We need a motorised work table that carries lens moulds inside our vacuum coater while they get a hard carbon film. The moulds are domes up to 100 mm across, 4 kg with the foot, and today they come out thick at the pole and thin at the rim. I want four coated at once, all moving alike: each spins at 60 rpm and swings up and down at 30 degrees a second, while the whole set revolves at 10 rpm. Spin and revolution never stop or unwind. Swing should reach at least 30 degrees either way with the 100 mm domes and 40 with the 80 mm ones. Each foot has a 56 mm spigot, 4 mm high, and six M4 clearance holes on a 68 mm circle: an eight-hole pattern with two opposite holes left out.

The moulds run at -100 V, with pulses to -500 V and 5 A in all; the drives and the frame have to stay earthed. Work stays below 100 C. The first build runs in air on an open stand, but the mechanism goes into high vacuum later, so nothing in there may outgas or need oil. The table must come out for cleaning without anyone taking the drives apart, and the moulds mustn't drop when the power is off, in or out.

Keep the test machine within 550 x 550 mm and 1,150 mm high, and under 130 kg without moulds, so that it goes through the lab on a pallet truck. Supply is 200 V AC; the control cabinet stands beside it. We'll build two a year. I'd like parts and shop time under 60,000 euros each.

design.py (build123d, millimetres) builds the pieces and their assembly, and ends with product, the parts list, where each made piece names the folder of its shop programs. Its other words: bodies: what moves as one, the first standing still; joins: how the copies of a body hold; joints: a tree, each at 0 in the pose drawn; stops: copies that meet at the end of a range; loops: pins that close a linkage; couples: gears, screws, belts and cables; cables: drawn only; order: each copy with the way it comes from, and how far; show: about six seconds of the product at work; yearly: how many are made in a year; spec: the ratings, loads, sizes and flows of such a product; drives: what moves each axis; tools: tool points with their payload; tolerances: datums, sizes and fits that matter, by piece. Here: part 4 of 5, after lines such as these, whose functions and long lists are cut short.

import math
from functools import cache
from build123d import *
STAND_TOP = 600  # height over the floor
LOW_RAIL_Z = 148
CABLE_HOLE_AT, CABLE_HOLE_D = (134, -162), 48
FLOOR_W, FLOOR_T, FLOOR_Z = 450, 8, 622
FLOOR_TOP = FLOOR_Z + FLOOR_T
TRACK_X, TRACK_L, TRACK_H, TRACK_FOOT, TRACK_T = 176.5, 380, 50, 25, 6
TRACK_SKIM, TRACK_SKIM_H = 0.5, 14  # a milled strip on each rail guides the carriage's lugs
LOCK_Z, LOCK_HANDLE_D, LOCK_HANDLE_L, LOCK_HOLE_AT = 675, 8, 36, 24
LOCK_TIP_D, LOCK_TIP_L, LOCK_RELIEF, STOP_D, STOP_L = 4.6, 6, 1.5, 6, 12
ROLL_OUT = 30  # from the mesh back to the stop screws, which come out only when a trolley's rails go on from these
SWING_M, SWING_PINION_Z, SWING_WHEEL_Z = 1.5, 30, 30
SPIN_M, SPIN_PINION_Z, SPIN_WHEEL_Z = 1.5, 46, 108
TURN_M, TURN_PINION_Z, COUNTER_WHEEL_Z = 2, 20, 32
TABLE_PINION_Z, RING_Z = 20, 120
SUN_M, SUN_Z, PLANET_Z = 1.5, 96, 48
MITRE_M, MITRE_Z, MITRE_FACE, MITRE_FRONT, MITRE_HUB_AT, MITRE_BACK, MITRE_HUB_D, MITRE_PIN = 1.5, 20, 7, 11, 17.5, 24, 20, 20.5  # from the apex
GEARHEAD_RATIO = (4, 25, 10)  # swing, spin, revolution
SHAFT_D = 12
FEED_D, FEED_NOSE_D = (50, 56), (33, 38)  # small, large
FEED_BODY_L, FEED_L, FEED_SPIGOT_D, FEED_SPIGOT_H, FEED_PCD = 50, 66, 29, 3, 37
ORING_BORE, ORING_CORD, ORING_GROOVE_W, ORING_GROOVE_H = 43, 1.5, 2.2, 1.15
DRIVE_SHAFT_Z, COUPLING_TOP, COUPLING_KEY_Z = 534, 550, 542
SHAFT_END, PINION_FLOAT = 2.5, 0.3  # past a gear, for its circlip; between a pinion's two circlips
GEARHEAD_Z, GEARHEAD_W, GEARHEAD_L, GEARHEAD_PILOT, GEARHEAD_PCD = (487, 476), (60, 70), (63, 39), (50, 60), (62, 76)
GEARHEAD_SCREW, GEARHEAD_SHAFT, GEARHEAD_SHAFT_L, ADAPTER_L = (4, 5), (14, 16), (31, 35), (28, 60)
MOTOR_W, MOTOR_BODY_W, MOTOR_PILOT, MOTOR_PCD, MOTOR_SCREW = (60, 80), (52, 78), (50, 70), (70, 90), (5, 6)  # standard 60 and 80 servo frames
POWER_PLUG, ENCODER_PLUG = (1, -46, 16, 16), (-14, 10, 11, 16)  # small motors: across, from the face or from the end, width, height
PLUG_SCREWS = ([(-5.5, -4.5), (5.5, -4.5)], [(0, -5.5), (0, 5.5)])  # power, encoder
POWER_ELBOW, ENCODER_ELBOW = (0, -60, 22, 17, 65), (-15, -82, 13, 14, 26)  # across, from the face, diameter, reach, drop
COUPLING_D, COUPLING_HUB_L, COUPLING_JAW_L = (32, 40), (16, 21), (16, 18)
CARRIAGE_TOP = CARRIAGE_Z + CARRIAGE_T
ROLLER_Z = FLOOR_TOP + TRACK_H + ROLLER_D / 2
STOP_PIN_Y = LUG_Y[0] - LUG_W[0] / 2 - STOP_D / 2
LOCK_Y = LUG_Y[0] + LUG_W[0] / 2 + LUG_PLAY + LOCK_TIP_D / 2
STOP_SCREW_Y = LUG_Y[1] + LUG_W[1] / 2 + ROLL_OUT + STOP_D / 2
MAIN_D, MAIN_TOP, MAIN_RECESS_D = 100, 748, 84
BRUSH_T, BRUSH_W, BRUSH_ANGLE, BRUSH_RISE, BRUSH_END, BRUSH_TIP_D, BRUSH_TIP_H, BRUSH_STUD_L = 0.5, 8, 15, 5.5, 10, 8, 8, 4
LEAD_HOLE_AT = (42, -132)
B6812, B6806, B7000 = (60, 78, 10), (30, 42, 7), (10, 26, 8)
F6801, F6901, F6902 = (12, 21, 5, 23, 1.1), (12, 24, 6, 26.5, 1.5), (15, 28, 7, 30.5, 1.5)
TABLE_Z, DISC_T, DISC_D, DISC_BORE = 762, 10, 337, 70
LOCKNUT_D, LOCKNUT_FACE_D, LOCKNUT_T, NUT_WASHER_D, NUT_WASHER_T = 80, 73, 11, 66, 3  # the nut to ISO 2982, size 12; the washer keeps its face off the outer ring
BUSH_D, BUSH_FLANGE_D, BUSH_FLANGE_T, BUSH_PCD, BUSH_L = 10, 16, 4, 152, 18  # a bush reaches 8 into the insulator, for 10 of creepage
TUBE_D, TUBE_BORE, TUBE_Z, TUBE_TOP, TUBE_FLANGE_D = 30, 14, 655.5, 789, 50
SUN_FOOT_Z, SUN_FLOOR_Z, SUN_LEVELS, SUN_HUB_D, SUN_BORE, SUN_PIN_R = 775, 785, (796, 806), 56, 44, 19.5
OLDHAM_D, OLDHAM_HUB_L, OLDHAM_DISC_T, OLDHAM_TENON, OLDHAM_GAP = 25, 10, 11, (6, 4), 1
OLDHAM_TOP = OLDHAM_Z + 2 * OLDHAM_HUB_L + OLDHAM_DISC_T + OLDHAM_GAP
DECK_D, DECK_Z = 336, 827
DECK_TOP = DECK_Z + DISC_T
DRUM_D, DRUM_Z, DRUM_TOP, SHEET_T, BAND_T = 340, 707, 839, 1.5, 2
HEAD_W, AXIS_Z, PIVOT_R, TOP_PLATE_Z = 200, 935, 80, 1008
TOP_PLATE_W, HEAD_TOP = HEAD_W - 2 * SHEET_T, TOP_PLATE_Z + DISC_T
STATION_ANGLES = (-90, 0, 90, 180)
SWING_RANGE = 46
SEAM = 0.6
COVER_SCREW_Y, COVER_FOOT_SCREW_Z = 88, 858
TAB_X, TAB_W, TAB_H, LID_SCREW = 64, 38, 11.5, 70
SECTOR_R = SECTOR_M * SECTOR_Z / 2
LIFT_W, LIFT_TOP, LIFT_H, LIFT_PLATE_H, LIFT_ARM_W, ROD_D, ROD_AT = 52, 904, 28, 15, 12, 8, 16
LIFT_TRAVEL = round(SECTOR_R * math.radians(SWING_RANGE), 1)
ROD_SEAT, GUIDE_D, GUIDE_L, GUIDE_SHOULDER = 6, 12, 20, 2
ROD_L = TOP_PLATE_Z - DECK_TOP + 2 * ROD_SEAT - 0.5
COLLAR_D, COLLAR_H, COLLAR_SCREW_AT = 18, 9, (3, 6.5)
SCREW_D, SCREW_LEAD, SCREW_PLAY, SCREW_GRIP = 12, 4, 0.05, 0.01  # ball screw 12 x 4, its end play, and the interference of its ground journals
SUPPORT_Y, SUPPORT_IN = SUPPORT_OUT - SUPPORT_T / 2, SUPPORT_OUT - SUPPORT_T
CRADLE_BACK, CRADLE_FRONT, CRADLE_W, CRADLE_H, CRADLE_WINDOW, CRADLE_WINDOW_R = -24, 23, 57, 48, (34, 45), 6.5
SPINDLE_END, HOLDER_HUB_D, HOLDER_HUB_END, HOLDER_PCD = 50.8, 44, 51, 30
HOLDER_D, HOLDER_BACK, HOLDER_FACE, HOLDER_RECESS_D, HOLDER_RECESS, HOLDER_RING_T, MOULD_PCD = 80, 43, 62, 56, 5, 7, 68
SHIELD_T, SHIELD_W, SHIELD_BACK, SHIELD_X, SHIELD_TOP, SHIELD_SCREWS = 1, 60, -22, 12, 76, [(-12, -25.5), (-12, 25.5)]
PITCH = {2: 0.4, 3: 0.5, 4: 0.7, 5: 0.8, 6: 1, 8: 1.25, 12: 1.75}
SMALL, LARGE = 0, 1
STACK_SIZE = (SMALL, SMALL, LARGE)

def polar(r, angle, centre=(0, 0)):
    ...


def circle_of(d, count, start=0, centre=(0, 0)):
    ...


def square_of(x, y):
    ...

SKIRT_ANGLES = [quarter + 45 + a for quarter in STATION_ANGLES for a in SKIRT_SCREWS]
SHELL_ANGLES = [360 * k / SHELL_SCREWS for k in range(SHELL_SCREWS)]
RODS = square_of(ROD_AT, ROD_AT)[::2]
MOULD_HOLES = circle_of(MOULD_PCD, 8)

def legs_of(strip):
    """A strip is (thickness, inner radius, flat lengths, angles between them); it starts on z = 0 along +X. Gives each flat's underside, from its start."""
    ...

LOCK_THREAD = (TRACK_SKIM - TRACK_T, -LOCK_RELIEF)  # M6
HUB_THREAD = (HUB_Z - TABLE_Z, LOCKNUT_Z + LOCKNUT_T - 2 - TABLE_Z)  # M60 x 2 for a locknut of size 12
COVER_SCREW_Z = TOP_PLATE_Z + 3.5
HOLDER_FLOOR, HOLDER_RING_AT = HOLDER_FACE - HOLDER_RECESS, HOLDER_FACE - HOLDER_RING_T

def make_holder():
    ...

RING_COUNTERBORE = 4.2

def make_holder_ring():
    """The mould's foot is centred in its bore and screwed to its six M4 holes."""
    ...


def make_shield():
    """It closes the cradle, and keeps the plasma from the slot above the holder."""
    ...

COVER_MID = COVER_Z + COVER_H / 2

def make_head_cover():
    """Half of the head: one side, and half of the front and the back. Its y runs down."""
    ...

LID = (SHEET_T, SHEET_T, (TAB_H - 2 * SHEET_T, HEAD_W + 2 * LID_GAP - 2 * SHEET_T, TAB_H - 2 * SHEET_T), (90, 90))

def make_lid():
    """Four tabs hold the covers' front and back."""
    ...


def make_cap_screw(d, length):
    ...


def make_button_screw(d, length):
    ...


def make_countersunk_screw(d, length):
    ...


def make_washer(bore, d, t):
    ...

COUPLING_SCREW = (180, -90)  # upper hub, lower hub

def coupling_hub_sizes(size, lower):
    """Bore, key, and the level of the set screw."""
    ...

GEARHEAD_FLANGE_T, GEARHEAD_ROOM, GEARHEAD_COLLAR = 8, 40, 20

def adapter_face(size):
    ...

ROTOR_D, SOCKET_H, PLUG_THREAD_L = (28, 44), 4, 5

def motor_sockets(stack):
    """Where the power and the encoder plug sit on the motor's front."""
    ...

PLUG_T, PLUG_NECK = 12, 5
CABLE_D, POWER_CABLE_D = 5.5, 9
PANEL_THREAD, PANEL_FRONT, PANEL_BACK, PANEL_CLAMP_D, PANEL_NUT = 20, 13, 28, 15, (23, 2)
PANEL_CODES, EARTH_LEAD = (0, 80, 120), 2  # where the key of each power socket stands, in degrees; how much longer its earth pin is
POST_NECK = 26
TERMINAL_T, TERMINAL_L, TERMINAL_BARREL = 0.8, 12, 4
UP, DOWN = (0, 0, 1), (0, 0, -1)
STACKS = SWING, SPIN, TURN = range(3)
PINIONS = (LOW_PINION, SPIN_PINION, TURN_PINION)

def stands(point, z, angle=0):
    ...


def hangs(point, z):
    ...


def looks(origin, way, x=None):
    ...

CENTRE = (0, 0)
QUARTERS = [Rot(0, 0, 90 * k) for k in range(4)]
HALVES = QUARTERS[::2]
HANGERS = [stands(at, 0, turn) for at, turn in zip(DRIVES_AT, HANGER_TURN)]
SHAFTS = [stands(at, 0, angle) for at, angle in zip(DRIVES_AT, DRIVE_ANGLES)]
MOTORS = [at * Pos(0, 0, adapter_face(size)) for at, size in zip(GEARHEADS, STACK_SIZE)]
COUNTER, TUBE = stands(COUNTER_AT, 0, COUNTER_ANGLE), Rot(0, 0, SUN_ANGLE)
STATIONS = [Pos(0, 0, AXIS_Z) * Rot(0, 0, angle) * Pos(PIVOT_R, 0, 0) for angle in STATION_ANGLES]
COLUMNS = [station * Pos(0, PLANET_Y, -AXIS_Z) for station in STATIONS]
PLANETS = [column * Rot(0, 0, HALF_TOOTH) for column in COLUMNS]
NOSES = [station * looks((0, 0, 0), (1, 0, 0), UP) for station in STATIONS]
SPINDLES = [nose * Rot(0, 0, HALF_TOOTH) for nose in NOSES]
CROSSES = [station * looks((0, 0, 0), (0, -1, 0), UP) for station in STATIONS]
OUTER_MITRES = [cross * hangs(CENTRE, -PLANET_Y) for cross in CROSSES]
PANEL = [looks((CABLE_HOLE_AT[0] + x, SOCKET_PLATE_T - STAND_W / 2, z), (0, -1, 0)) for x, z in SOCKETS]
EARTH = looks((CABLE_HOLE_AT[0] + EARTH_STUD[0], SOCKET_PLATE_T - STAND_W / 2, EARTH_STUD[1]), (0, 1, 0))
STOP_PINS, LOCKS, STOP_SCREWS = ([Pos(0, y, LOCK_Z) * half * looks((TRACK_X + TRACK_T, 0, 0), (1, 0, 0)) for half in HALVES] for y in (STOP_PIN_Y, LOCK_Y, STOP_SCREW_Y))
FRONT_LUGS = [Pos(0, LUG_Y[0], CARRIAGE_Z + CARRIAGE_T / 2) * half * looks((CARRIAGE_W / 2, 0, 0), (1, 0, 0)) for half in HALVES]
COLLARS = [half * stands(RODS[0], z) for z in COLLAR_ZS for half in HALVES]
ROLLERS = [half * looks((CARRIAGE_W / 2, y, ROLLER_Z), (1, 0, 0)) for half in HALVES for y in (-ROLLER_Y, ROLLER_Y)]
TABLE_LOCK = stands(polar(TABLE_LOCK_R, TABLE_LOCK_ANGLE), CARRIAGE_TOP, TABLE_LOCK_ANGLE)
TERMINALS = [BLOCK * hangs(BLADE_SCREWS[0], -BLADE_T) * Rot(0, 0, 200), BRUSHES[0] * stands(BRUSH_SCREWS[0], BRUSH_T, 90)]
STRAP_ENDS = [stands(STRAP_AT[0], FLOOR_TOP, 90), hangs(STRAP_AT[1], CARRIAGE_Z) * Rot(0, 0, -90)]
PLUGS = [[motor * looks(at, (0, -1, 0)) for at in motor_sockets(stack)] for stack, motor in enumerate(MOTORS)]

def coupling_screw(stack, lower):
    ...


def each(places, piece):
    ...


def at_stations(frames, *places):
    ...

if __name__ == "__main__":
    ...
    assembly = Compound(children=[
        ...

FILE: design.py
        *each(at_stations(SPINDLES, Pos(0, 0, HOLDER_HUB_END)), make_washer(5.2, 15, 0.7)),  # Spindle washer
        *each(at_stations(SPINDLES, Pos(0, 0, HOLDER_HUB_END + 0.7)), make_button_screw(5, 10)),  # Spindle screw
        *each(SPINDLES, make_holder()),  # Holder
        *each(at_stations(SPINDLES, *[stands(at, HOLDER_FLOOR) for at in circle_of(HOLDER_PCD, 4, 45)]), make_countersunk_screw(3, 12)),  # Holder screw
        *each(at_stations(SPINDLES, Pos(0, 0, HOLDER_RING_AT)), make_holder_ring()),  # Holder ring
        *each(at_stations(SPINDLES, *[stands(at, HOLDER_FACE - RING_COUNTERBORE) for at in MOULD_HOLES[::4]]), make_cap_screw(4, 8)),  # Holder ring screw
        *each(at_stations(STATIONS, Pos(SHIELD_BACK, 0, CRADLE_H / 2)), make_shield()),  # Shield
        *each(at_stations(STATIONS, *[stands(at, CRADLE_H / 2 + SHIELD_T) for at in SHIELD_SCREWS]), make_button_screw(3, 6)),  # Shield screw

        *each([half * looks((SEAM / 2, -HEAD_W / 2, COVER_MID), (0, 1, 0)) for half in HALVES], make_head_cover()),  # Head cover
        *each([half * looks((HEAD_W / 2, way * y, z), (1, 0, 0)) for half in HALVES for y, z in ((COVER_SCREW_Y, COVER_SCREW_Z), (SUPPORT_Y, COVER_FOOT_SCREW_Z)) for way in (1, -1)], make_button_screw(3, 6)),  # Cover screw
        looks((0, -LID[2][1] / 2, HEAD_TOP + SHEET_T), DOWN, (0, 1, 0)) * legs_of(LID)[1].location.inverse() * make_lid(),  # Lid-1
        *each([stands(at, HEAD_TOP + SHEET_T) for at in square_of(LID_SCREW, LID_SCREW)], make_button_screw(3, 6)),  # Lid screw
    ])


# The product: pieces

STEEL, PLATE, BAR = "mild steel S235", "stainless steel 304", "stainless steel 303"
MADE = {
    (STEEL, "#c9cbbf paint"): ["Leg", "Stand rail", "Stand pad", "Shelf", "Socket plate"],
    (PLATE, "stainless steel"): [
        "Floor plate", "Right track rail", "Left track rail", "Small hanger foot", "Large hanger foot", "Small hanger plate", "Large hanger plate", "Hanger cheek", "Small bracket back",
        "Large bracket back", "Small bracket shelf", "Large bracket shelf", "Bracket gusset", "Carriage plate", "Table", "Ring gear", "Head base", "Deck", "Top plate", "Drum skirt", "Drum shell",
        "Locknut washer", "Rack shim", "Pivot support", "Cradle", "Shield", "Head cover", "Lid"],
    (BAR, "stainless steel"): [
        "Swing pinion", "Spin pinion", "Revolution pinion", "Roller axle", "Main housing", "Countershaft housing", "Countershaft", "Countershaft wheel", "Table pinion", "Earth brush stand",
        "Hub", "Middle tube", "Spin wheel", "Inner shaft", "Swing wheel", "Deck post", "Lift", "Rack", "Shaft column", "Planet shaft", "Planet gear", "Pivot pin",
        "Cross shaft", "Nose", "Spindle", "Holder hub", "Holder", "Holder ring"],
    (BAR, "nickel"): ["Front lug", "Rear lug", "Lock screw", "Table lock post"],  # electroless nickel keeps them from galling in the dry rails, and the table lock's screw in its post
    ("phosphor bronze", "bronze"): ["Sector", "Contact blade", "Brush spring", "Wiper spring"],  # the strips in spring temper
    ("copper", "silver"): ["Slip ring"],
    ("PTFE", "white plastic"): ["Insulator", "Drum band", "Centring sleeve"],
    ("PPS-GF40", "#a85c48 plastic"): ["Bias block", "Brush stand", "Insulating bush", "Sun gear"],  # it takes up next to no water, and bears 200 C
    ("PPSU", "#d8c9a0 plastic"): ["Lower buffer", "Upper buffer"],
}
# Screws of the drive stacks go in with thread lock. Those on the vacuum side go in dry, and are vented where their hole is blind; they are listed as plain screws
# Spring and toothed washers are drawn as flat rings
STANDARD = {
    "ISO4762 M2x16": ["Plug screw"], "ISO4762 M3x8": ["Collar screw", "Pawl screw"], "ISO4762 M3x20": ["Nose screw"],
    "ISO4762 M4x8": ["Block screw", "Holder ring screw"], "ISO4762 M4x10": ["Earth stud"], "ISO4762 M4x12": ["Rack screw", "Sector screw", "Small gearhead screw"],
    "ISO4762 M4x16": ["Feedthrough screw", "Brush stand screw", "Ball nut screw"], "ISO4762 M5x8": ["Strap screw"],
    "ISO4762 M5x12": ["Bracket screw", "Top plate screw", "Column screw", "Large gearhead screw"],
    "ISO4762 M5x16": ["Countershaft housing screw", "Rear lug screw"], "ISO4762 M5x20": ["Small motor screw", "Pawl post screw"],
    "ISO4762 M6x12": ["Track screw", "Hanger screw", "Stop screw"], "ISO4762 M6x16": ["Hub screw"],
    "ISO4762 M6x20": ["Large motor screw", "Support screw", "Front lug screw", "Main earth stud"],
    "ISO4762 M6x25": ["Ring gear screw", "Lock post screw"], "ISO4762 M6x30": ["Roller screw"], "ISO4762 M6x40": ["Head base screw"], "ISO4762 M8x20": ["Main housing screw"], "ISO4762 M8x35": ["Table lock screw"],
    "ISO7380 M3x6": ["Skirt screw", "Shell screw", "Shield screw", "Cover screw", "Lid screw"], "ISO7380 M3x8": ["Contact screw", "Earth brush screw"],
    "ISO7380 M3x10": ["Band screw"], "ISO7380 M4x6": ["Wiper screw"], "ISO7380 M5x10": ["Spindle screw"],
    "ISO10642 M3x12": ["Holder screw"], "ISO10642 M6x55": ["Deck screw"], "ISO4026 M4x8": ["Coupling set screw"],
    "ROD M12x90": ["Levelling stud"], "ISO4035 M12": ["Levelling nut"], "ISO4032 M12": ["Stud nut"], "ISO7089 M12": ["Stud washer"], "ISO4035 M16": ["Post nut"],
    "ISO4032 M3": ["Brush tip nut"], "ISO4032 M4": ["Earth nut"], "ISO4032 M6": ["Main earth nut"],
    "half-length grooved pin ISO 8745 3 x 20": ["Pawl post dowel"], "half-length grooved pin ISO 8745 4 x 30": ["Trip pin"],
    "half-length grooved pin ISO 8745 5 x 12": ["Sector dowel"], "centre-grooved pin ISO 8742 3 x 20": ["Planet pin", "Cross shaft pin", "Spindle pin"],
    "half-length grooved pin ISO 8745 4 x 14": ["Ring gear dowel", "Sun drive pin", "Support dowel", "Track dowel", "Hanger dowel", "Lug dowel", "Rack dowel", "Top plate dowel"],
    "half-length grooved pin ISO 8745 4 x 12": ["Bracket dowel"], "half-length grooved pin ISO 8745 6 x 12": ["Stop pin"], "centre-grooved pin ISO 8742 4 x 24": ["Coupling pin"], "BEARING 6202": ["Roller"],
    **{f"parallel key DIN6885 A {w} x {w} x {length}, stainless steel": names for (w, length), names in {
        (4, 8): ["Spindle key"], (4, 10): ["Swing wheel key"], (4, 12): ["Coupling key", "Short pinion key"], (4, 16): ["Long pinion key"],
        (5, 16): ["Countershaft key"], (6, 12): ["Spin wheel key"]}.items()},
    "shaft circlip DIN 471 12 x 1, groove 11.5 x 1.1": ["Drive shaft circlip", "Inner shaft circlip"],
    "shaft circlip DIN 471 15 x 1, groove 14.3 x 1.1": ["Countershaft circlip"], "shaft circlip DIN 471 30 x 1.5, groove 28.6 x 1.6": ["Tube circlip"],
    "disc spring 15 x 5.2 x 0.7, pressed flat": ["Spindle washer"], "conical spring washer DIN 6796 M6, 14 x 1.5, pressed flat": ["Spring washer"],
    "large or penny washer ISO7093 M6, 18 x 1.6": ["Roller washer"],
    "toothed lock washer DIN 6797 A 4.3 x 8 x 0.5": ["Earth lock washer"], "toothed lock washer DIN 6797 A 6.4 x 11 x 0.7": ["Main earth lock washer"],
    **{f"shim ring {size}, stainless steel, DIN 988, thickness picked at assembly": names for size, names in {
        "10 x 16 x 0.5": ["Ball screw shim"], "12 x 18 x 0.5": ["Shim", "Inner shaft shim"], "15 x 21 x 0.5": ["Spindle shim"], "15 x 21 x 1": ["Countershaft shim"], "30 x 42 x 1": ["Tube shim"]}.items()},
    f"ground shaft {ROD_D} g6 x {ROD_L}, stainless steel": ["Guide rod"],
    "mitre gear, module 1.5, 20 teeth, bore 12, pin hole 3, stainless steel with hardened teeth": ["Planet mitre", "Inner mitre", "Outer mitre", "Spindle mitre"],
}
BEARINGS = {  # name: type, size, grams
    "Main": ("6812ZZ", B6812, 104), "Tube": ("6806ZZ C3", B6806, 24), "Screw": ("7000A", B7000, 19), "Shaft": ("F6801ZZ C3", F6801, 7),
    "Countershaft": ("F6902ZZ C3", F6902, 19), "Spindle": ("F6902ZZ C3", F6902, 19), **{name: ("F6901ZZ C3", F6901, 12) for name in ("Column", "Support", "Cradle")},
}
DRIVE_NAMES = ("Swing", "Spin", "Revolution")
MOTOR_RATING = ((100, 0.32, 700), (400, 1.27, 1300), (750, 2.39, 2300))  # watts, N m, grams
GEARHEAD_GRAMS = (1300, 1500, 2400)


def bought(name, material, finish, grams=None, threads=()):
    return {"bought": name, "material": material, "finish": finish, **({"grams": grams} if grams else {}), **({"threads": list(threads)} if threads else {})}


def thread(d, start, end, male=False, pitch=None):
    return {"male": male, "d": d, "pitch": pitch or PITCH[d], "from": list(start), "to": list(end)}


def drive_pieces(stack):
    name, size, (watts, torque, grams) = DRIVE_NAMES[stack], STACK_SIZE[stack], MOTOR_RATING[stack]
    gearhead, weight = f"planetary gearbox, {GEARHEAD_W[size]} mm frame, {GEARHEAD_RATIO[stack]}:1", GEARHEAD_GRAMS[stack]
    motor = f"AC servo motor 200 V {watts} W, {torque} N m, 3000 rpm, {MOTOR_W[size]} mm frame, with absolute encoder and thermal protector"
    motor += ", flat type with holding brake 24 V, 0.39 N m" * (stack == SWING)
    feedthrough = f"magnetic-fluid rotary vacuum feedthrough, {FEED_D[size]} mm body, shaft {SHAFT_D} x {PINIONS[stack][2] + SHAFT_END - DRIVE_SHAFT_Z:.0f}, 15 N m, 2000 rpm, 0.00001 Pa"
    face = [thread(4, (*at, 0), (*at, -10)) for at in circle_of(FEED_PCD, 4)]
    plugs = [thread(2, (x + u, y, z + v), (x + u, y + PLUG_THREAD_L, z + v)) for (x, y, z), screws in zip(motor_sockets(stack), PLUG_SCREWS) for u, v in screws if size == SMALL]
    flange = [thread(GEARHEAD_SCREW[size], (*at, 0), (*at, -GEARHEAD_FLANGE_T)) for at in circle_of(GEARHEAD_PCD[size], 4, 45)]
    adapter = [thread(MOTOR_SCREW[size], (*at, adapter_face(size)), (*at, adapter_face(size) + 14)) for at in circle_of(MOTOR_PCD[size], 4, 45)]
    return {
        f"{name} feedthrough housing": bought(feedthrough, "stainless steel", "stainless steel", threads=face),
        f"{name} feedthrough shaft": bought(feedthrough, "stainless steel", "stainless steel"),
        f"{name} power socket": bought(f"servo power panel socket M20 x 1, 3 poles and leading earth{' and brake pair' * (stack == SWING)}, key at {PANEL_CODES[stack]} degrees, 630 V, 14 A, "
                                       "screw-locked, with backshell and cable clamp", "zinc alloy", "nickel", 35, PANEL_MALE),
        f"{name} gearhead housing": bought(gearhead, "steel", "nickel", round(0.6 * weight), flange),
        f"{name} gearhead adapter": bought(gearhead, "aluminium", "black paint", round(0.25 * weight), adapter),
        f"{name} gearhead output": bought(gearhead, "steel", "steel"),
        f"{name} gearhead input": bought(gearhead, "steel", "steel"),
        f"{name} motor": bought(motor, "steel", "black paint", round(0.72 * grams), plugs),
        f"{name} rotor": bought(motor, "steel", "steel", round(0.28 * grams)),
    }


def coupling_pieces(size):
    name, unit = ("Small", "Large")[size], f"jaw coupling {COUPLING_D[size]} mm, keyed bores {SHAFT_D} and {GEARHEAD_SHAFT[size]}"
    pieces = {f"{name} coupling spider": bought(unit, "polyurethane", "#8c1424 plastic")}
    for lower, half in enumerate(("upper", "lower")):
        bore, _, level = coupling_hub_sizes(size, lower)
        ends = [(*polar(d / 2, COUPLING_SCREW[lower]), level) for d in (COUPLING_D[size], bore)]
        pieces[f"{name} coupling {half} hub"] = bought(unit, "aluminium", "aluminium", threads=[thread(4, *ends)])
    return pieces


BALL_SCREW = f"ball screw {SCREW_D} x {SCREW_LEAD}, left-hand, with flanged nut, 8.8 kN, stainless, vacuum grease, ends turned to order"
PANEL_MALE = [thread(PANEL_THREAD, (0, 0, 0), (0, 0, PANEL_FRONT), True, 1)]
PIECES = {
    **{name: {"folder": name.lower().replace(" ", "_"), "material": material, "finish": finish} for (material, finish), names in MADE.items() for name in names},
    **{name: bought(item, "stainless steel", "stainless steel") for item, names in STANDARD.items() for name in names},
    **{f"{name} bearing {ring}": bought(f"ball bearing {kind} {size[0]} x {size[1]} x {size[2]},{' angular contact,' * (size == B7000)} stainless, vacuum grease", "stainless steel", "stainless steel", round(part * grams, 1))
       for name, (kind, size, grams) in BEARINGS.items() for ring, part in (("inner", 0.35), ("outer", 0.65))},
    **drive_pieces(SWING), **drive_pieces(SPIN), **drive_pieces(TURN), **coupling_pieces(SMALL), **coupling_pieces(LARGE),
    "Pawl post": {"folder": "pawl_post", "material": BAR, "finish": "stainless steel"},
    "Parking pawl": {"folder": "parking_pawl", "material": "phosphor bronze", "finish": "bronze"},  # spring temper
    "Locknut": bought("bearing lock nut KMK 12, M60 x 2, with locking insert and screw, stainless steel", "stainless steel", "stainless steel", 170, [thread(B6812[0], (0, 0, 0), (0, 0, LOCKNUT_T), pitch=2)]),
    "Ball screw": bought(BALL_SCREW, "stainless steel", "stainless steel"),
    "Ball nut": bought(BALL_SCREW, "stainless steel", "stainless steel"),
    "Oldham lower hub": bought(f"Oldham coupling hub {OLDHAM_D} mm, bore {SHAFT_D}, cross-drilled 4, 4 N m", "stainless steel", "stainless steel"),
    "Oldham upper hub": bought(f"Oldham coupling hub {OLDHAM_D} mm, bore {B7000[0]}, cross-drilled 4, 4 N m", "stainless steel", "stainless steel"),
    "Oldham disc": bought(f"Oldham coupling disc {OLDHAM_D} mm, PEEK, for vacuum, insulating, 4 N m, 1 mm offset", "PEEK", "#c8b89a plastic", 4),
    "Guide bush": bought(f"dry-running bush {ROD_D} x {GUIDE_D} x {GUIDE_L}, PEEK with PTFE, for vacuum", "PEEK", "#c8b89a plastic", 2),
    "Stop collar": bought(f"slit clamping collar {ROD_D} x {COLLAR_D} x {COLLAR_H}, stainless steel", "stainless steel", "stainless steel",
                          threads=[thread(3, (-0.5, COLLAR_SCREW_AT[1], COLLAR_H / 2), (-6, COLLAR_SCREW_AT[1], COLLAR_H / 2))]),
    "Brush tip": bought(f"brush contact {BRUSH_TIP_D} x {BRUSH_TIP_H} on an M3 stud, silver-graphite with MoS2, for vacuum, 10 A", "silver graphite", "dark grey paint", 3,
                        [thread(3, (0, 0, 0), (0, 0, -BRUSH_STUD_L), True)]),
    "Cable tie": {**bought("cable tie 2.5 x 100, nylon, 80 N", "PA6", "black plastic", 0.3), "flexible": True},
    "Feedthrough O-ring": bought(f"ORING {ORING_BORE}x{ORING_CORD}", "rubber FKM", "black rubber"),
    "Grommet": bought("rubber grommet for a 48 mm hole, 48 x 40, 2 mm panel", "rubber", "black rubber"),
    "Encoder socket": bought("circular panel socket M20 x 1, 6 pins, 250 V, 5 A, with backshell and cable clamp", "zinc alloy", "nickel", 35, PANEL_MALE),
    "Socket nut": bought("panel nut M20 x 1", "brass", "nickel", 2.4, [thread(PANEL_THREAD, (0, 0, 0), (0, 0, PANEL_NUT[1]), pitch=1)]),
    "Flat power plug": bought("servo power plug, 3 poles, earth and brake pair, 250 V, 10 A", "PA6", "black plastic"),
    "Flat encoder plug": bought("servo encoder plug, 6 poles", "PA6", "black plastic"),
    "Elbow power plug": bought("servo power elbow plug, 4 poles, 250 V, 20 A", "aluminium", "black paint", 70),
    "Elbow encoder plug": bought("servo encoder elbow plug, 6 poles", "aluminium", "black paint", 18),
    "Bias post": bought("ceramic bias feedthrough, 1 kV, 10 A, M16, with face seal and coaxial socket", "stainless steel", "dark grey paint", 210,
                        [thread(16, (0, 0, 0), (0, 0, -POST_NECK), True, 2)]),
    "Earthing cap": bought("earthing cap with key lock, for the coaxial socket of the bias feedthrough", "brass", "nickel"),
    "Ring terminal": bought("bare ring terminal 1.5 mm2, M3", "copper", "tin"),
    "Earth terminal": bought("bare ring terminal 1.5 mm2, M4", "copper", "tin"),
    "Strap terminal": bought("bare ring terminal 2.5 mm2, M5", "copper", "tin"),
}
PIECES["Hub"]["threads"] = [thread(B6812[0], (0, 0, HUB_THREAD[0]), (0, 0, HUB_THREAD[1]), True, 2)]
PIECES["Lock screw"]["threads"] = [thread(6, (0, 0, LOCK_THREAD[0]), (0, 0, LOCK_THREAD[1]), True)]
for name, hand in (("Right track rail", 1), ("Left track rail", -1)):
    PIECES[name]["threads"] = [thread(6, (TRACK_T, hand * y, LOCK_Z - FLOOR_TOP), (TRACK_SKIM, hand * y, LOCK_Z - FLOOR_TOP)) for y in (LOCK_Y, STOP_SCREW_Y)]
for name in ("Contact blade", "Brush spring", "Wiper spring", "Parking pawl"):
    PIECES[name]["flexible"] = True
for name in ("Drive shaft circlip", "Inner shaft circlip", "Countershaft circlip", "Tube circlip"):
    PIECES[name].update(material="stainless spring steel 301", flexible=True)


# The product: what moves as one


def share(k, *names):
    """The k-th set of copies; a name stands for one copy a set, (name, n) for n."""
    counts = [(name, 1) if isinstance(name, str) else name for name in names]
    return [f"{name}-{k * n + i + 1}" for name, n in counts for i in range(n)]


def every(*names):
    return share(0, *names)


def copy(name, k=0):
    return f"{name}-{k + 1}"


def sized(stack, *names):
    """The copies of a stack's small or large pieces."""
    word = ("Small", "Large")[STACK_SIZE[stack]]
    return share(stack % TURN, *[f"{word} {name}" if isinstance(name, str) else (f"{word} {name[0]}", name[1]) for name in names])


FOUR = range(4)
TRACK_RAILS = ("Right track rail-1", "Left track rail-1")
PINION_KEYS = ("Short pinion key-1", "Long pinion key-1", "Long pinion key-2")
COUPLING = ("coupling upper hub", "coupling spider", "coupling lower hub")
BODIES = {
    "frame": ["Floor plate-1"],
    "lock": ["Lock screw-1"],
    "lock 2": ["Lock screw-2"],
    "carriage": every(
        "Carriage plate", ("Roller axle", 4), ("Roller", 4), ("Roller washer", 4), ("Roller screw", 4), ("Front lug", 2), ("Front lug screw", 2), ("Lug dowel", 4), ("Rear lug", 2),
        ("Rear lug screw", 4), "Main housing", ("Main housing screw", 6), ("Main bearing outer", 2), "Countershaft housing", ("Countershaft housing screw", 4),
        ("Countershaft bearing outer", 2), "Bias block", ("Block screw", 2), "Contact blade", ("Ring terminal", 2), ("Contact screw", 4), "Brush stand", "Earth brush stand",
        ("Brush stand screw", 4), ("Brush spring", 2), ("Brush tip", 4), ("Brush tip nut", 4), ("Earth brush screw", 2), "Pawl post", "Pawl post screw", ("Pawl post dowel", 2), "Parking pawl", ("Pawl screw", 2),
        "Table lock post", ("Lock post screw", 2), "Table lock screw",
    ) + ["Insulating bush-7", "Strap terminal-2", "Strap screw-2"],
    "table": every(
        "Table", "Hub", ("Hub screw", 6), "Locknut", "Locknut washer", ("Main bearing inner", 2), "Ring gear", ("Ring gear screw", 6), ("Ring gear dowel", 2), "Centring sleeve", "Insulator", "Head base",
        ("Insulating bush", 6), "Slip ring", ("Spring washer", 6), ("Head base screw", 6), ("Tube bearing outer", 2), ("Drum skirt", 4), "Drum band", "Drum shell", ("Skirt screw", 12), ("Band screw", 8),
        ("Shell screw", 8), ("Deck post", 4), "Deck", ("Deck screw", 4), ("Screw bearing outer", 2), ("Guide rod", 2), ("Stop collar", 4), ("Collar screw", 4), ("Lower buffer", 2), "Top plate", ("Top plate dowel", 2),
        ("Top plate screw", 8), ("Shaft column", 4), ("Column screw", 12), ("Column bearing outer", 8), ("Pivot support", 8), ("Support dowel", 16), ("Support screw", 8),
        ("Support bearing outer", 8), ("Pivot pin", 4), ("Wiper screw", 4), ("Head cover", 2), ("Cover screw", 8), "Lid", ("Lid screw", 4),
    ) + share(1, ("Wiper spring", 4)) + [copy("Cradle bearing inner", 2 * k) for k in FOUR],
    "countershaft": every("Countershaft", "Countershaft wheel", "Table pinion", "Countershaft shim", ("Countershaft key", 2), ("Countershaft circlip", 2), ("Countershaft bearing inner", 2)),
    "middle tube": every("Middle tube", "Spin wheel", "Spin wheel key", "Tube shim", ("Sun drive pin", 4), ("Tube circlip", 2), ("Tube bearing inner", 2), ("Shaft bearing outer", 2)),
    "sun": every("Sun gear"),
    "inner shaft": every("Inner shaft", "Swing wheel", "Swing wheel key", "Inner shaft circlip", "Inner shaft shim", "Oldham lower hub", "Oldham disc", "Coupling pin", ("Shaft bearing inner", 2)),
    "ball screw": every("Ball screw", "Ball screw shim", "Oldham upper hub", ("Screw bearing inner", 2)) + ["Coupling pin-2"],
    "lift": every("Lift", "Ball nut", ("Ball nut screw", 4), ("Guide bush", 2), ("Upper buffer", 2), ("Rack", 4), ("Rack shim", 4), ("Rack dowel", 4), ("Rack screw", 8)),
}
for k, name in enumerate(DRIVE_NAMES):
    BODIES[f"{name.lower()} shaft"] = [*every(f"{name} feedthrough shaft", f"{name} pinion", f"{name} gearhead output"), PINION_KEYS[k], *sized(k, *COUPLING),
                                       *share(k, "Coupling key", ("Coupling set screw", 2), ("Drive shaft circlip", 2))]
    BODIES[f"{name.lower()} rotor"] = every(f"{name} rotor", f"{name} gearhead input")
for k in FOUR:
    BODIES[f"cradle {k + 1}"] = share(k, "Cradle", ("Cradle bearing outer", 2), "Sector", "Sector dowel", ("Sector screw", 2), "Wiper spring", "Nose", ("Nose screw", 4),
                                      ("Spindle bearing outer", 2), "Shield", ("Shield screw", 2))
    BODIES[f"spindle mitre {k + 1}"] = share(k, "Spindle mitre")
    BODIES[f"spindle {k + 1}"] = share(k, "Spindle", "Spindle pin", ("Spindle bearing inner", 2), "Spindle shim", "Spindle key", "Holder hub", "Spindle washer", "Spindle screw",
                                       "Holder", ("Holder screw", 4), "Holder ring", ("Holder ring screw", 2))
    BODIES[f"cross shaft {k + 1}"] = share(k, "Cross shaft", "Inner mitre", ("Cross shaft pin", 2), ("Support bearing inner", 2), "Shim") + [copy("Cradle bearing inner", 2 * k + 1)]
    BODIES[f"outer mitre {k + 1}"] = share(k, "Outer mitre")
    BODIES[f"planet {k + 1}"] = share(k, "Planet shaft", "Planet gear", "Planet mitre", ("Planet pin", 2), ("Column bearing inner", 2))


def joined(how, parts, onto):
    return [[part, onto, how] for part in parts]


def seated(name, k, shaft):
    """The k-th pair of bearings on its shaft. Their outer rings slide into the housing, up to a flange or a shoulder."""
    # Journals are drawn at their nominal sizes; their band makes them push fits
    return joined("press", share(k, (f"{name} bearing inner", 2)), shaft)


JOINS = [
    *joined("weld", [*every(("Stand rail", 4))], "Shelf-1"), *joined("weld", ["Stand rail-1", "Leg-2"], "Socket plate-1"),
    *seated("Main", 0, "Hub-1"), *seated("Countershaft", 0, "Countershaft-1"), *seated("Tube", 0, "Middle tube-1"), *seated("Shaft", 0, "Inner shaft-1"), *seated("Screw", 0, "Ball screw-1"),
    ["Coupling pin-1", "Inner shaft-1", "press"], ["Coupling pin-2", "Ball screw-1", "press"],
    *joined("press", every(("Hanger dowel", 6), "Trip pin"), "Floor plate-1"), *joined("press", every(("Lug dowel", 4), ("Pawl post dowel", 2)), "Carriage plate-1"),
    *joined("press", every(("Support dowel", 16)), "Deck-1"), *joined("press", every(("Top plate dowel", 2)), "Top plate-1"), *joined("press", every(("Guide bush", 2)), "Lift-1"),
    *joined("press", every(("Ring gear dowel", 2)), "Table-1"), *joined("press", every(("Sun drive pin", 4)), "Middle tube-1"),
    *joined("rests", every(("Upper buffer", 2)), "Lift-1"), ["Insulating bush-7", "Carriage plate-1", "rests"], ["Oldham disc-1", "Oldham lower hub-1", "rests"],
    ["Main bearing outer-2", "Main housing-1", "rests"],  # the table's weight keeps it on its shoulder
    ["Earthing cap-1", "Bias post-1", "press"],  # it is pushed on and held by its own lock
    *joined("press", every("Elbow power plug", "Elbow encoder plug"), "Revolution motor-1"),  # they are pushed on and held by their own ring nut
]
for k, rail in enumerate(TRACK_RAILS):
    JOINS += joined("press", share(k, ("Track dowel", 2), "Stop pin"), rail)
    JOINS += joined("clamp", [copy("Stop collar", k), copy("Stop collar", 2 + k)], copy("Guide rod", k)) + joined("rests", share(k, "Lower buffer"), copy("Stop collar", k))
for k in STACKS:
    foot_k, plate_k, back_k, shelf_k = sized(k, "hanger foot", "hanger plate", "bracket back", "bracket shelf")
    JOINS += joined("press", share(k, ("Bracket dowel", 2)), plate_k)
    JOINS += joined("weld", [plate_k, *share(k, ("Hanger cheek", 2))], foot_k) + joined("weld", share(k, ("Hanger cheek", 2)), plate_k)
    JOINS += joined("weld", [back_k, *share(k, ("Bracket gusset", 2))], shelf_k) + joined("weld", share(k, ("Bracket gusset", 2)), back_k)
for k in FOUR:
    JOINS += joined("weld", [copy("Stand rail", level + (k - side) % 4) for level in (0, 4) for side in (0, 1)] + [copy("Stand pad", level + k) for level in (0, 4)], copy("Leg", k))
    JOINS += seated("Column", k, copy("Planet shaft", k)) + seated("Spindle", k, copy("Spindle", k)) + seated("Support", k, copy("Cross shaft", k))
    JOINS += joined("press", share(k, "Sector dowel"), copy("Cradle", k)) + joined("press", share(k, "Rack dowel"), copy("Rack", k))
    JOINS += joined("press", [copy("Cradle bearing inner", 2 * k)], copy("Pivot pin", k))
    JOINS += joined("press", [copy("Cradle bearing inner", 2 * k + 1), *share(k, ("Cross shaft pin", 2))], copy("Cross shaft", k))
    JOINS += joined("press", share(k, ("Planet pin", 2)), copy("Planet shaft", k)) + joined("press", share(k, "Spindle pin"), copy("Spindle", k))


# The product: motion. The column's shafts are driven from the frame but work against the table, and each cross shaft is driven from the table but works against
# its cradle: the pins that carry the torque there close the loops. Sun, ball screw, outer mitres and spindle mitres are pinned to their shafts and do not turn
# on them, and the tube and inner shaft run in bearings of hub and tube; each has a hinge of its own only so that the gearing adds up


def spot(place, point=(0, 0, 0)):
    return [round(c, 4) for c in (place * Pos(point)).position]


def way(place, direction=UP):
    return [round(c, 6) for c in (place * Pos(direction)).position - place.position]


def hinge(name, on, place, moves=None, **more):
    return {"name": name, "type": "hinge", "on": on, "moves": moves or name, "at": spot(place), "axis": way(place), **more}


def geared(follows, drive, ratio, *between, **more):
    return {"follows": follows, "drive": drive, "ratio": ratio, "between": list(between), **more}


def pinned(first, second, place, **more):
    return {"between": [first, second], "at": spot(place), "axis": way(place), **more}


RACK_RATIO = -SECTOR_R * math.pi / 180
LOCK_NAMES, UNLOCKED = ("lock", "lock 2"), 360 * (LOCK_TIP_L + 1) / PITCH[6]
SWINGS, SPINS = ([name, *[f"{name} {k + 1}" for k in FOUR[1:]]] for name in ("swing", "spin"))
JOINTS = [
    *[{"name": name, "type": "screw", "on": "frame", "moves": name, "at": spot(lock), "axis": way(lock), "pitch": PITCH[6], "range": [0, UNLOCKED], "comes_out": True,
       "holds_by": [copy("Lock screw", k), TRACK_RAILS[k]]} for k, (name, lock) in enumerate(zip(LOCK_NAMES, LOCKS))],
    {"name": "roll-out", "type": "slide", "on": "frame", "moves": "carriage", "at": [0, 0, ROLLER_Z], "axis": [0, 1, 0], "range": [0, ROLL_OUT], "lifts_off": True,
     "after": {name: UNLOCKED for name in LOCK_NAMES}, "holds_by": ["Lock screw-1", "Front lug-1"]},
    hinge("revolution", "carriage", Pos(0, 0, MAIN_TOP), "table"), hinge("countershaft", "carriage", COUNTER * Pos(0, 0, CARRIAGE_TOP)),
    hinge("middle tube", "carriage", Pos(0, 0, TABLE_Z)), hinge("sun", "table", Pos(0, 0, SUN_FOOT_Z + 5)),
    hinge("inner shaft", "carriage", Pos(0, 0, TUBE_TOP)), hinge("ball screw", "table", Pos(0, 0, DECK_TOP - 4)),
    {"name": "lift", "type": "slide", "on": "table", "moves": "lift", "at": [0, 0, LIFT_TOP], "axis": UP, "range": [-LIFT_TRAVEL, LIFT_TRAVEL]},
]
LOOPS = [pinned("sun", "middle tube", TUBE * looks((SUN_PIN_R, 0, SUN_FOOT_Z + 4), (1, 0, 0))), pinned("inner shaft", "ball screw", looks((0, 9, OLDHAM_TOP - OLDHAM_HUB_L - 2.5), (0, 1, 0)), type="slot", along=UP)]
COUPLES = [
    geared("countershaft", "revolution", -RING_Z / TABLE_PINION_Z, "Table pinion-1", "Ring gear-1"),
    geared("revolution shaft", "countershaft", -COUNTER_WHEEL_Z / TURN_PINION_Z, "Revolution pinion-1", "Countershaft wheel-1"),
    geared("lift", "swing", RACK_RATIO, "Rack-1", "Sector-1"),
    geared("ball screw", "lift", 360 / SCREW_LEAD, "Ball screw-1", "Ball nut-1", unit=True),
    geared("swing shaft", "inner shaft", -SWING_WHEEL_Z / SWING_PINION_Z, "Swing pinion-1", "Swing wheel-1"),
    geared("cross shaft 1", "spindle mitre 1", 1, "Inner mitre-1", "Spindle mitre-1"),
    geared("planet 1", "outer mitre 1", 1, "Planet mitre-1", "Outer mitre-1"),
    geared("sun", "planet 1", -PLANET_Z / SUN_Z, "Sun gear-1", "Planet gear-1"),
    geared("spin shaft", "middle tube", -SPIN_WHEEL_Z / SPIN_PINION_Z, "Spin pinion-1", "Spin wheel-1"),
]
for k, name in enumerate(DRIVE_NAMES):
    JOINTS += [hinge(f"{name.lower()} shaft", "frame", SHAFTS[k] * Pos(0, 0, FLOOR_Z)), hinge(f"{name.lower()} rotor", "frame", MOTORS[k])]
    COUPLES.append(geared(f"{name.lower()} rotor", f"{name.lower()} shaft", GEARHEAD_RATIO[k], *every(f"{name} gearhead input", f"{name} gearhead output"), unit=True))
for k in FOUR:
    cradle, spindle, last, cross, outer, planet = (f"{name} {k + 1}" for name in ("cradle", "spindle", "spindle mitre", "cross shaft", "outer mitre", "planet"))
    JOINTS += [
        hinge(SWINGS[k], "table", CROSSES[k], cradle, range=[-SWING_RANGE, SWING_RANGE]), hinge(SPINS[k], cradle, NOSES[k] * Pos(0, 0, MITRE_BACK + 8), spindle),
        hinge(last, cradle, NOSES[k] * Pos(0, 0, MITRE_PIN)), hinge(cross, cradle, CROSSES[k] * hangs(CENTRE, CRADLE_W / 2)),
        hinge(outer, "table", OUTER_MITRES[k] * Pos(0, 0, MITRE_PIN)), hinge(planet, "table", COLUMNS[k] * Pos(0, 0, DECK_Z)),
    ]
    LOOPS += [pinned(gear, shaft, place * looks((8, 0, MITRE_PIN), (1, 0, 0))) for gear, shaft, place in ((outer, cross, OUTER_MITRES[k]), (last, spindle, SPINDLES[k]))]
    if k:
        COUPLES += [
            geared(SWINGS[k], "lift", 1 / RACK_RATIO, *share(k, "Sector", "Rack")), geared(planet, "sun", -SUN_Z / PLANET_Z, copy("Planet gear", k), "Sun gear-1"),
            geared(outer, planet, 1, *share(k, "Outer mitre", "Planet mitre")), geared(last, cross, 1, *share(k, "Spindle mitre", "Inner mitre")),
        ]


# The product: order of assembly. The cradles are held level while the racks are screwed on. What is set by hand is dowelled once it is set: each bracket with a sleeve
# over both shaft ends, the rails with the carriage against its stop pins and 0.3 of backlash in the input gears, the racks in phase, the top plate with the lift run up.
# The trip pin is driven in last, with the pawl held aside; from then on the carriage only rolls into mesh.


def put(copies, direction=UP, travel=60):
    return {"put": [copies] if isinstance(copies, str) else copies, "from": list(direction), "travel": travel}


def led(name, *moves):
    return {"put": [name], "path": [list(move) for move in moves]}


def group(name, first, *steps):
    return {"group": name, "steps": [{"put": [first] if isinstance(first, str) else first}, *steps]}


def bearing(name, k, direction, travel=40):
    return put(share(k, f"{name} bearing inner", f"{name} bearing outer"), direction, travel)


def radial(name, angles):
    return [put(copy(name, k), (*polar(1, angle), 0), 20) for k, angle in enumerate(angles)]


X, Y, FRONT, BACK = (1, 0, 0), (0, 1, 0), (0, -1, 0), (-1, 0, 0)


def stand_steps():
    return [
        {"put": every(("Stand pad", 4))}, put(every(("Leg", 4))), *[put(copy("Stand rail", k), way(QUARTERS[k], FRONT)) for k in FOUR], put("Shelf-1", UP, STAND_TOP),
        *[put(copy("Stand rail", 4 + k), way(QUARTERS[k], FRONT)) for k in FOUR], put(share(1, ("Stand pad", 4))), put("Socket plate-1", FRONT), put("Grommet-1"),
        put(every(*[f"{name} power socket" for name in DRIVE_NAMES], ("Encoder socket", 3)), Y, 30), put(every(("Socket nut", 6)), FRONT),
        put("Earth stud-1", FRONT), *[put(f"Earth {part}-1", Y, 20) for part in ("terminal", "lock washer", "nut")],
        put("Main earth stud-1", Y, 30), *[put(f"Main earth {part}", FRONT, 30) for part in ("lock washer-1", "nut-1", "nut-2")],
        put(every(("Levelling stud", 4))), put(every(("Levelling nut", 4))), put(share(1, ("Levelling nut", 4))), put("Floor plate-1"), put(every(("Stud washer", 4))), put(every(("Stud nut", 4))),
        put(list(TRACK_RAILS)), put(every(("Track screw", 6))), put("Stop pin-1", X, 20), put("Stop pin-2", BACK, 20),
        put("Bias post-1"), put("Post nut-1", DOWN), put("Earthing cap-1", DOWN), put("Strap terminal-1"), put("Strap screw-1"),
    ]


def drive_steps(k):
    name, side = DRIVE_NAMES[k], way(SHAFTS[k], X)
    foot_k, plate_k, back_k, shelf_k = sized(k, "hanger foot", "hanger plate", "bracket back", "bracket shelf")
    clips, screws = share(k, ("Drive shaft circlip", 2)), share(k, ("Coupling set screw", 2))
    plugs = [put(share(k, "Flat power plug", "Flat encoder plug"), FRONT), put(share(k, ("Plug screw", 4)), FRONT)] if k < TURN else [put(every("Elbow power plug", "Elbow encoder plug"), FRONT)]
    return [
        group(f"{name} feedthrough", every(f"{name} feedthrough housing", f"{name} feedthrough shaft"), put(copy("Feedthrough O-ring", k)), put(copy("Coupling key", k), side),
              put(sized(k, *COUPLING), DOWN), put(screws[0], way(coupling_screw(k, False)))),
        led(f"@{name} feedthrough", (0, 0, -130), (0, -250, 0)), put(share(k, ("Feedthrough screw", 4))),
        put(clips[0]), put(PINION_KEYS[k], side, 10), put(f"{name} pinion-1"), put(clips[1]),
        group(f"{name} hanger", foot_k, put(plate_k, DOWN), put(share(k, ("Hanger cheek", 2)), DOWN)),
        put(f"@{name} hanger", DOWN, 160), put(share(k, ("Hanger screw", 4)), DOWN, 140),
        group(f"{name} drive", shelf_k, put(back_k, way(HANGERS[k], Y)), put(share(k, ("Bracket gusset", 2))),
              put(every(*[f"{name} gearhead {part}" for part in ("housing", "adapter", "input", "output")]), DOWN), put(sized(k, ("gearhead screw", 4))),
              put(every(f"{name} motor", f"{name} rotor"), DOWN), put(sized(k, ("motor screw", 4)), DOWN, 130), *plugs),
        led(f"@{name} drive", (0, 0, -45), (-40, -300, 0)), {"put": share(k, ("Bracket screw", 4)), "path": [way(HANGERS[k], (0, -90, 0)), way(HANGERS[k], (-80 * (k == TURN), -260, 0))]},
        put(share(k, ("Hanger dowel", 2)), UP, 20), put(share(k, ("Bracket dowel", 2)), way(HANGERS[k], Y), 20), put(screws[1], way(coupling_screw(k, True)), 15),
    ]


def station_steps(k):
    out, gear_side, far_side, key_side = way(NOSES[k]), way(CROSSES[k]), way(CROSSES[k], DOWN), way(SPINDLES[k], X)
    inward, pins, screws = way(NOSES[k], DOWN), share(k, ("Cross shaft pin", 2)), share(k, ("Sector screw", 2))
    return [
        group(f"spindle unit {k + 1}", copy("Spindle", k), bearing("Spindle", 2 * k, out), put(copy("Spindle mitre", k), inward), put(copy("Spindle pin", k), key_side),
              put(copy("Nose", k), out), bearing("Spindle", 2 * k + 1, out)),
        group(f"far support {k + 1}", copy("Pivot support", 2 * k + 1), put(copy("Pivot pin", k), gear_side), put(copy("Wiper spring", 4 + k), gear_side), put(copy("Wiper screw", k), gear_side)),
        group(f"station {k + 1}", copy("Cradle", k), bearing("Cradle", 2 * k, far_side), put(copy("Sector dowel", k), out),
              put(copy("Sector", k), inward), put(screws[1], out, 80), put(copy("Wiper spring", k)), put(screws[0], out, 80),
              led(copy("Inner mitre", k), way(STATIONS[k], (0, 3, 0)), (0, 0, 60)),
              put(copy("Cross shaft", k), gear_side), put(pins[0]), bearing("Cradle", 2 * k + 1, gear_side), put(copy("Shim", k), gear_side),
              bearing("Support", 2 * k, gear_side), put(copy("Pivot support", 2 * k), gear_side), bearing("Support", 2 * k + 1, gear_side),
              put(copy("Outer mitre", k), gear_side), put(pins[1]), put(f"@far support {k + 1}", far_side), put(f"@spindle unit {k + 1}", out),
              put(share(k, ("Nose screw", 4)), out), put(copy("Spindle shim", k), out), put(copy("Spindle key", k), key_side), put(copy("Holder hub", k), out), put(copy("Spindle washer", k), out),
              put(copy("Spindle screw", k), out), put(copy("Shield", k)), put(share(k, ("Shield screw", 2)))),
        put(f"@station {k + 1}", UP, 200), put(share(k, ("Support screw", 2)), DOWN),
    ]


def column_steps(k):
    return [
        group(f"column {k + 1}", copy("Planet shaft", k), bearing("Column", 2 * k, DOWN), put(copy("Shaft column", k), UP, 140), bearing("Column", 2 * k + 1, UP)),
        put(f"@column {k + 1}", DOWN, 120), put(share(k, ("Column screw", 3)), DOWN),
        put(copy("Planet mitre", k)), put(copy("Planet pin", 2 * k + 1), way(PLANETS[k], X), 120),
    ]


def gear_steps(k):
    return [
        put(copy("Planet gear", k), DOWN), put(copy("Planet pin", 2 * k), way(PLANETS[k], X), 120),
        *[led(copy(name, k), way(STATIONS[k], (0, 16, 0)), (0, 0, 160)) for name in ("Rack", "Rack shim")], put(share(k, ("Rack screw", 2), "Rack dowel"), way(NOSES[k]), 90),
    ]

def collar_steps(k):
    return group(f"collar {k + 1}", copy("Stop collar", k), put(copy("Collar screw", k), way(COLLARS[k], X), 20)), put(f"@collar {k + 1}", UP, 190)


HEAD = group(
    "head", "Deck-1", put(every(("Guide rod", 2))), put(every(("Support dowel", 16)), DOWN), *collar_steps(0), *collar_steps(1), put(every(("Lower buffer", 2)), UP, 190),
    group("lift and screw", "Lift-1", put(every(("Guide bush", 2)), DOWN), put(every("Ball screw", "Ball nut"), UP, 110), put(every(("Ball nut screw", 4))), bearing("Screw", 0, DOWN)),
    put("@lift and screw", UP, 220), put("Oldham upper hub-1", DOWN), put("Coupling pin-2", Y, 30), put(every(("Upper buffer", 2)), UP, 120),
    *[step for steps in (column_steps, station_steps, gear_steps) for k in FOUR for step in steps(k)],
    *collar_steps(2), *collar_steps(3), put("Ball screw shim-1"), bearing("Screw", 1, UP), put("Top plate-1"), put(every(("Top plate screw", 8), ("Top plate dowel", 2))),
)
TABLE = group(
    "table", "Table-1", put(every(("Ring gear dowel", 2))), put("Ring gear-1", DOWN), put(every(("Ring gear screw", 6)), DOWN), put("Hub-1", DOWN), put(every(("Hub screw", 6)), DOWN, 90),
    bearing("Main", 1, DOWN, 90), put("Centring sleeve-1"), put("Insulator-1"), put("Head base-1"), put(every(("Insulating bush", 6)), DOWN), put("Slip ring-1", DOWN, 100),
    put(every(("Spring washer", 6)), DOWN), put(every(("Head base screw", 6)), DOWN),
)
CARRIAGE = group(
    "carriage", "Carriage plate-1",
    *[put(copy(name, k), way(ROLLERS[k])) for name in ("Roller axle", "Roller", "Roller washer", "Roller screw") for k in FOUR],
    *[put(share(k, *names), way(FRONT_LUGS[k])) for k in range(2) for names in ([("Lug dowel", 2)], ["Front lug"], ["Front lug screw"])],
    put(every(("Rear lug", 2)), DOWN), put(every(("Rear lug screw", 4))), put("Strap terminal-2", DOWN), put("Strap screw-2", DOWN),
    put("Pawl post-1", DOWN), put("Pawl post screw-1"), put(every(("Pawl post dowel", 2))),
    put("Table lock post-1"), put(every(("Lock post screw", 2)), DOWN), put("Table lock screw-1", way(TABLE_LOCK, Y)),
    put("Main housing-1", DOWN, 80), put(every(("Main housing screw", 6)), DOWN), put("Countershaft housing-1", DOWN), put(every(("Countershaft housing screw", 4)), DOWN),
    group("countershaft", "Countershaft-1", bearing("Countershaft", 1, UP)), put("@countershaft", UP, 100), bearing("Countershaft", 0, DOWN), put("Countershaft shim-1"),
    put(every(("Countershaft key", 2)), way(COUNTER, X), 20), put("Countershaft wheel-1", DOWN), put("Table pinion-1"), put("Countershaft circlip-1", DOWN), put("Countershaft circlip-2"),
    put("Bias block-1", FRONT), put("Block screw-1"), put("Block screw-2", DOWN), put("Contact blade-1", DOWN), put("Ring terminal-1", DOWN), put(["Contact screw-1", "Contact screw-3"], DOWN),
    put("Insulating bush-7"), put(every("Brush stand", "Earth brush stand")), put(every(("Brush stand screw", 4))),
    *[step for k in range(2) for step in (group(f"brush {k + 1}", copy("Brush spring", k), put(share(k, ("Brush tip", 2))), put(share(k, ("Brush tip nut", 2)), DOWN)), put(f"@brush {k + 1}"))],
    put("Ring terminal-2"), put(["Contact screw-2", "Contact screw-4", *every(("Earth brush screw", 2))]),
    TABLE, put("@table", UP, 110), bearing("Main", 0, DOWN), put("Locknut washer-1", DOWN), put("Locknut-1", DOWN),
    group("tube", "Middle tube-1", put(every(("Sun drive pin", 4)), DOWN), bearing("Tube", 1, DOWN, 130)), put("@tube", UP, 160), bearing("Tube", 0, DOWN),
    put("Spin wheel key-1", way(TUBE, X), 20), put("Spin wheel-1", DOWN), put("Tube shim-1", DOWN), put("Tube circlip-1", DOWN), put("Sun gear-1"), put("Tube circlip-2"),
    group("shaft", "Inner shaft-1", bearing("Shaft", 1, UP), put("Inner shaft shim-1"), put("Oldham lower hub-1"), put("Coupling pin-1", X)), put("@shaft", UP, 190),
    bearing("Shaft", 0, DOWN), put("Oldham disc-1"),
    put("Swing wheel key-1", X, 20), put("Swing wheel-1", DOWN), put("Inner shaft circlip-1", DOWN), put("Parking pawl-1", DOWN), put(every(("Pawl screw", 2)), FRONT, 20),
    put(every(("Deck post", 4))), HEAD, put("@head"), put(every(("Deck screw", 4)), UP, 70),
    put("Head cover-1", X, 130), put("Head cover-2", BACK, 130), put(every(("Cover screw", 4)), X), put(share(1, ("Cover screw", 4)), BACK), put("Lid-1"), put(every(("Lid screw", 4))),
    *[put(copy("Drum skirt", k), (*polar(1, angle + 90), 0), 3) for k, angle in enumerate(STATION_ANGLES)], *radial("Skirt screw", SKIRT_ANGLES),
    put("Drum band-1", UP, 260), *radial("Band screw", SHELL_ANGLES), put("Drum shell-1", UP, 260), *radial("Shell screw", SHELL_ANGLES),
    *[put(share(k, part), way(NOSES[k])) for k in FOUR for part in ("Holder", ("Holder screw", 4), "Holder ring", ("Holder ring screw", 2))],
)
ORDER = [
    *stand_steps(), *drive_steps(SWING), *drive_steps(SPIN), *drive_steps(TURN), {"put": every(("Cable tie", 2)), "in_place": "tied"}, CARRIAGE, put("@carriage", UP, 80),
    put(every("Lock screw", "Stop screw"), X), put(share(1, "Lock screw", "Stop screw"), BACK), put(every(("Track dowel", 4))), led("Trip pin-1", (0, 0, -130), (0, 250, 0)),
]


# The product: cables


def cable(d, finish, start, heading, points, end, arriving, bodies=("frame", "frame")):
    """It passes the points in the direction from each one's neighbour to the next; its end is on the second body."""
    path = [Vector(p) for p in (start, *points, end)]
    ways = [Vector(heading), *[(b - a).normalized() + (c - b).normalized() for a, b, c in zip(path, path[1:], path[2:])], Vector(arriving)]
    return {"d": d, "finish": finish, "through": [[bodies[p is path[-1]], [round(c, 2) for c in p], [round(c, 3) for c in w.normalized()]] for p, w in zip(path, ways)]}


def motor_cable(stack, encoder, *points):
    plug, socket = PLUGS[stack][encoder], PANEL[3 * encoder + (1, 0, 2)[stack]]
    if stack == TURN:
        _, _, _, reach, drop = ENCODER_ELBOW if encoder else POWER_ELBOW
        start, heading = spot(plug, (0, -drop, reach)), DOWN
    else:
        start, heading = spot(plug, (0, (ENCODER_PLUG if encoder else POWER_PLUG)[3] / 2 + PLUG_NECK, PLUG_T / 2)), UP
    slot = (CABLE_HOLE_AT[0] + (-1, -9, 9)[stack], CABLE_HOLE_AT[1] + (6 if encoder else -4))
    heavy = stack == TURN and not encoder
    return cable(POWER_CABLE_D if heavy else CABLE_D, "grey plastic" if heavy else "black plastic", start, heading,
                 [*points, (*slot, LOW_RAIL_Z + 25), (*slot, LOW_RAIL_Z + 2)], spot(socket, (0, 0, -PANEL_BACK)), FRONT)


# Electrics. The amplifiers, the controller and the two-channel emergency stop, which takes torque, bias and arc power away, stand in a cabinet of their own.
# Each amplifier has a 10 A breaker, and its current is limited to what gives the peak torque of its axis, as the motors could overload the gearing.
# The power sockets are keyed differently, so that no amplifier fits another's motor.
#   200 V three-phase from amplifier 1, limited to 0.7 A (0.25 N m, which is 1.14 kN on the ball screw): Swing power socket, 6 x 0.5 mm2 with earth, Swing motor
#   24 V, 0.3 A from amplifier 1's brake output: the same socket and cable, the Swing motor's brake, which closes without power and at the emergency stop
#   200 V three-phase from amplifier 2, limited to 1.1 A (0.5 N m): Spin power socket, 4 x 0.75 mm2 with earth, Spin motor
#   200 V three-phase from amplifier 3, limited to 2.4 A (1.3 N m): Revolution power socket, 4 x 1.5 mm2 with earth, Revolution motor
#   protective earth: 2.5 mm2 from the cabinet to the Main earth stud, which no plug breaks; the leading pin of each power socket to its motor's frame, and a
#   green-yellow 1.5 mm2 wire from the Spin power socket to the Earth stud; Floor plate, 2.5 mm2 strap, Carriage plate, Earth brush stand, two Brush tips, Table
#   5 V, 0.15 A and a serial pair from each amplifier: Encoder socket-2, -1 and -3, 3 screened pairs, the motors' absolute encoders, which also report their heat
#   -100 V, or pulses of -500 V, 5 A, from the bias supply: Bias post, Contact blade, 1.5 mm2 lead, Brush spring, two Brush tips, Slip ring, Head base screws, deck,
#   supports, Wiper springs, cradles, Wiper springs, spindles; it returns through the plasma and the chamber. The whole head is then live, so the bias is connected only
#   in the chamber, behind its door switch, never on this stand, where the Earthing cap is locked onto the Bias post.
# The ball screw does not lock itself: in mesh the motor's brake holds the moulds, and out of mesh the parking pawl, against which they turn the left-hand screw, while the table lock holds the table. Back in
# mesh, the swing first raises the moulds by a tooth of its wheel, which unloads the pawl, and then takes its zero at the upper collars. Then the table lock's screw is parked in its post's side, and the table is jogged until a
# notch of the skirt stands over the tick; the moulds are round, so the spin needs no zero.
# The bias lead stays low under the ring gear's screws, and rises to its brush on the side of the fixed main housing.
# Gears, ball screw and bearings run in fluorinated vacuum grease.
CABLES = [
    motor_cable(SPIN, False, (-16, -156, 381), (9, -172, 388), (45, -180, 381), (80, -186, 362), (111, -190, 332), (130, -197, 295), (131, -185, 235)),
    motor_cable(SPIN, True, (-43, -147, 362), (-24, -160, 387), (9, -172, 394), (45, -180, 387), (82, -186, 367), (114, -192, 337), (134, -202, 297), (136, -189, 235)),
    motor_cable(SWING, False, (26, -92, 383), (47, -118, 386), (79, -148, 378), (105, -165, 353), (127, -176, 320), (131, -176, 280), (132, -175, 230)),
    motor_cable(SWING, True, (2, -76, 368), (18, -92, 389), (47, -118, 392), (81, -148, 384), (109, -165, 358), (131, -171, 323), (132, -169, 280), (132, -167, 230)),
    motor_cable(TURN, False, (149, -181, 220)),
    motor_cable(TURN, True, (138, -155, 235)),
    cable(2.5, "red plastic", spot(TERMINALS[0], (TERMINAL_L, 0, TERMINAL_BARREL / 2)), way(TERMINALS[0], X),
          [(43, -178, 675), (42, -150, 673), (*LEAD_HOLE_AT, CARRIAGE_TOP - BUSH_L), (*LEAD_HOLE_AT, CARRIAGE_TOP + 6), (38, -114, 722), (28, -66, 728), (14, -56, 734)],
          spot(TERMINALS[1], (TERMINAL_L, 0, TERMINAL_BARREL / 2)), FRONT, ("carriage", "carriage")),
    cable(2.5, "copper", spot(STRAP_ENDS[0], (TERMINAL_L, 0, TERMINAL_BARREL / 2)), Y, [(0, 178, 660)], spot(STRAP_ENDS[1], (TERMINAL_L, 0, TERMINAL_BARREL / 2)), FRONT, ("frame", "carriage")),
    cable(2.5, "#8cb82c plastic", spot(EARTH, (TERMINAL_L, 0, TERMINAL_BARREL / 2)), X, [(108, -211, 132), (101, -186, 124), (94, -182, 111)], spot(PANEL[0], (*polar(4.2, 135), -PANEL_BACK)), FRONT),
]


# The product: fits

SEAT, JOURNAL = "H7", "js5"  # an outer ring slides into its seat; an inner ring is pushed on, and takes 0.01 at most of a C3 bearing's clearance


def band(size, d, *places, **more):
    """Round faces, by a level on the piece's Z axis or by a point on their own."""
    return [{"at": list(at) if isinstance(at, tuple) else [0, 0, at], "d": d, "size": size, "ra": 0.8, **more} for at in places]


def placed(within, *points):
    """Plane faces, by a point on each."""
    return [{"at": list(at), "place": within} for at in points]


def rod_holes(d, z):
    return band(SEAT, d, *[(*at, z) for at in RODS], position=0.03)


def rail_fits(hand):
    level = LOCK_Z - FLOOR_TOP
    return placed(0.02, (TRACK_SKIM, 0, level)) + band(SEAT, STOP_D, (TRACK_T / 2, hand * STOP_PIN_Y, level), position=0.05)
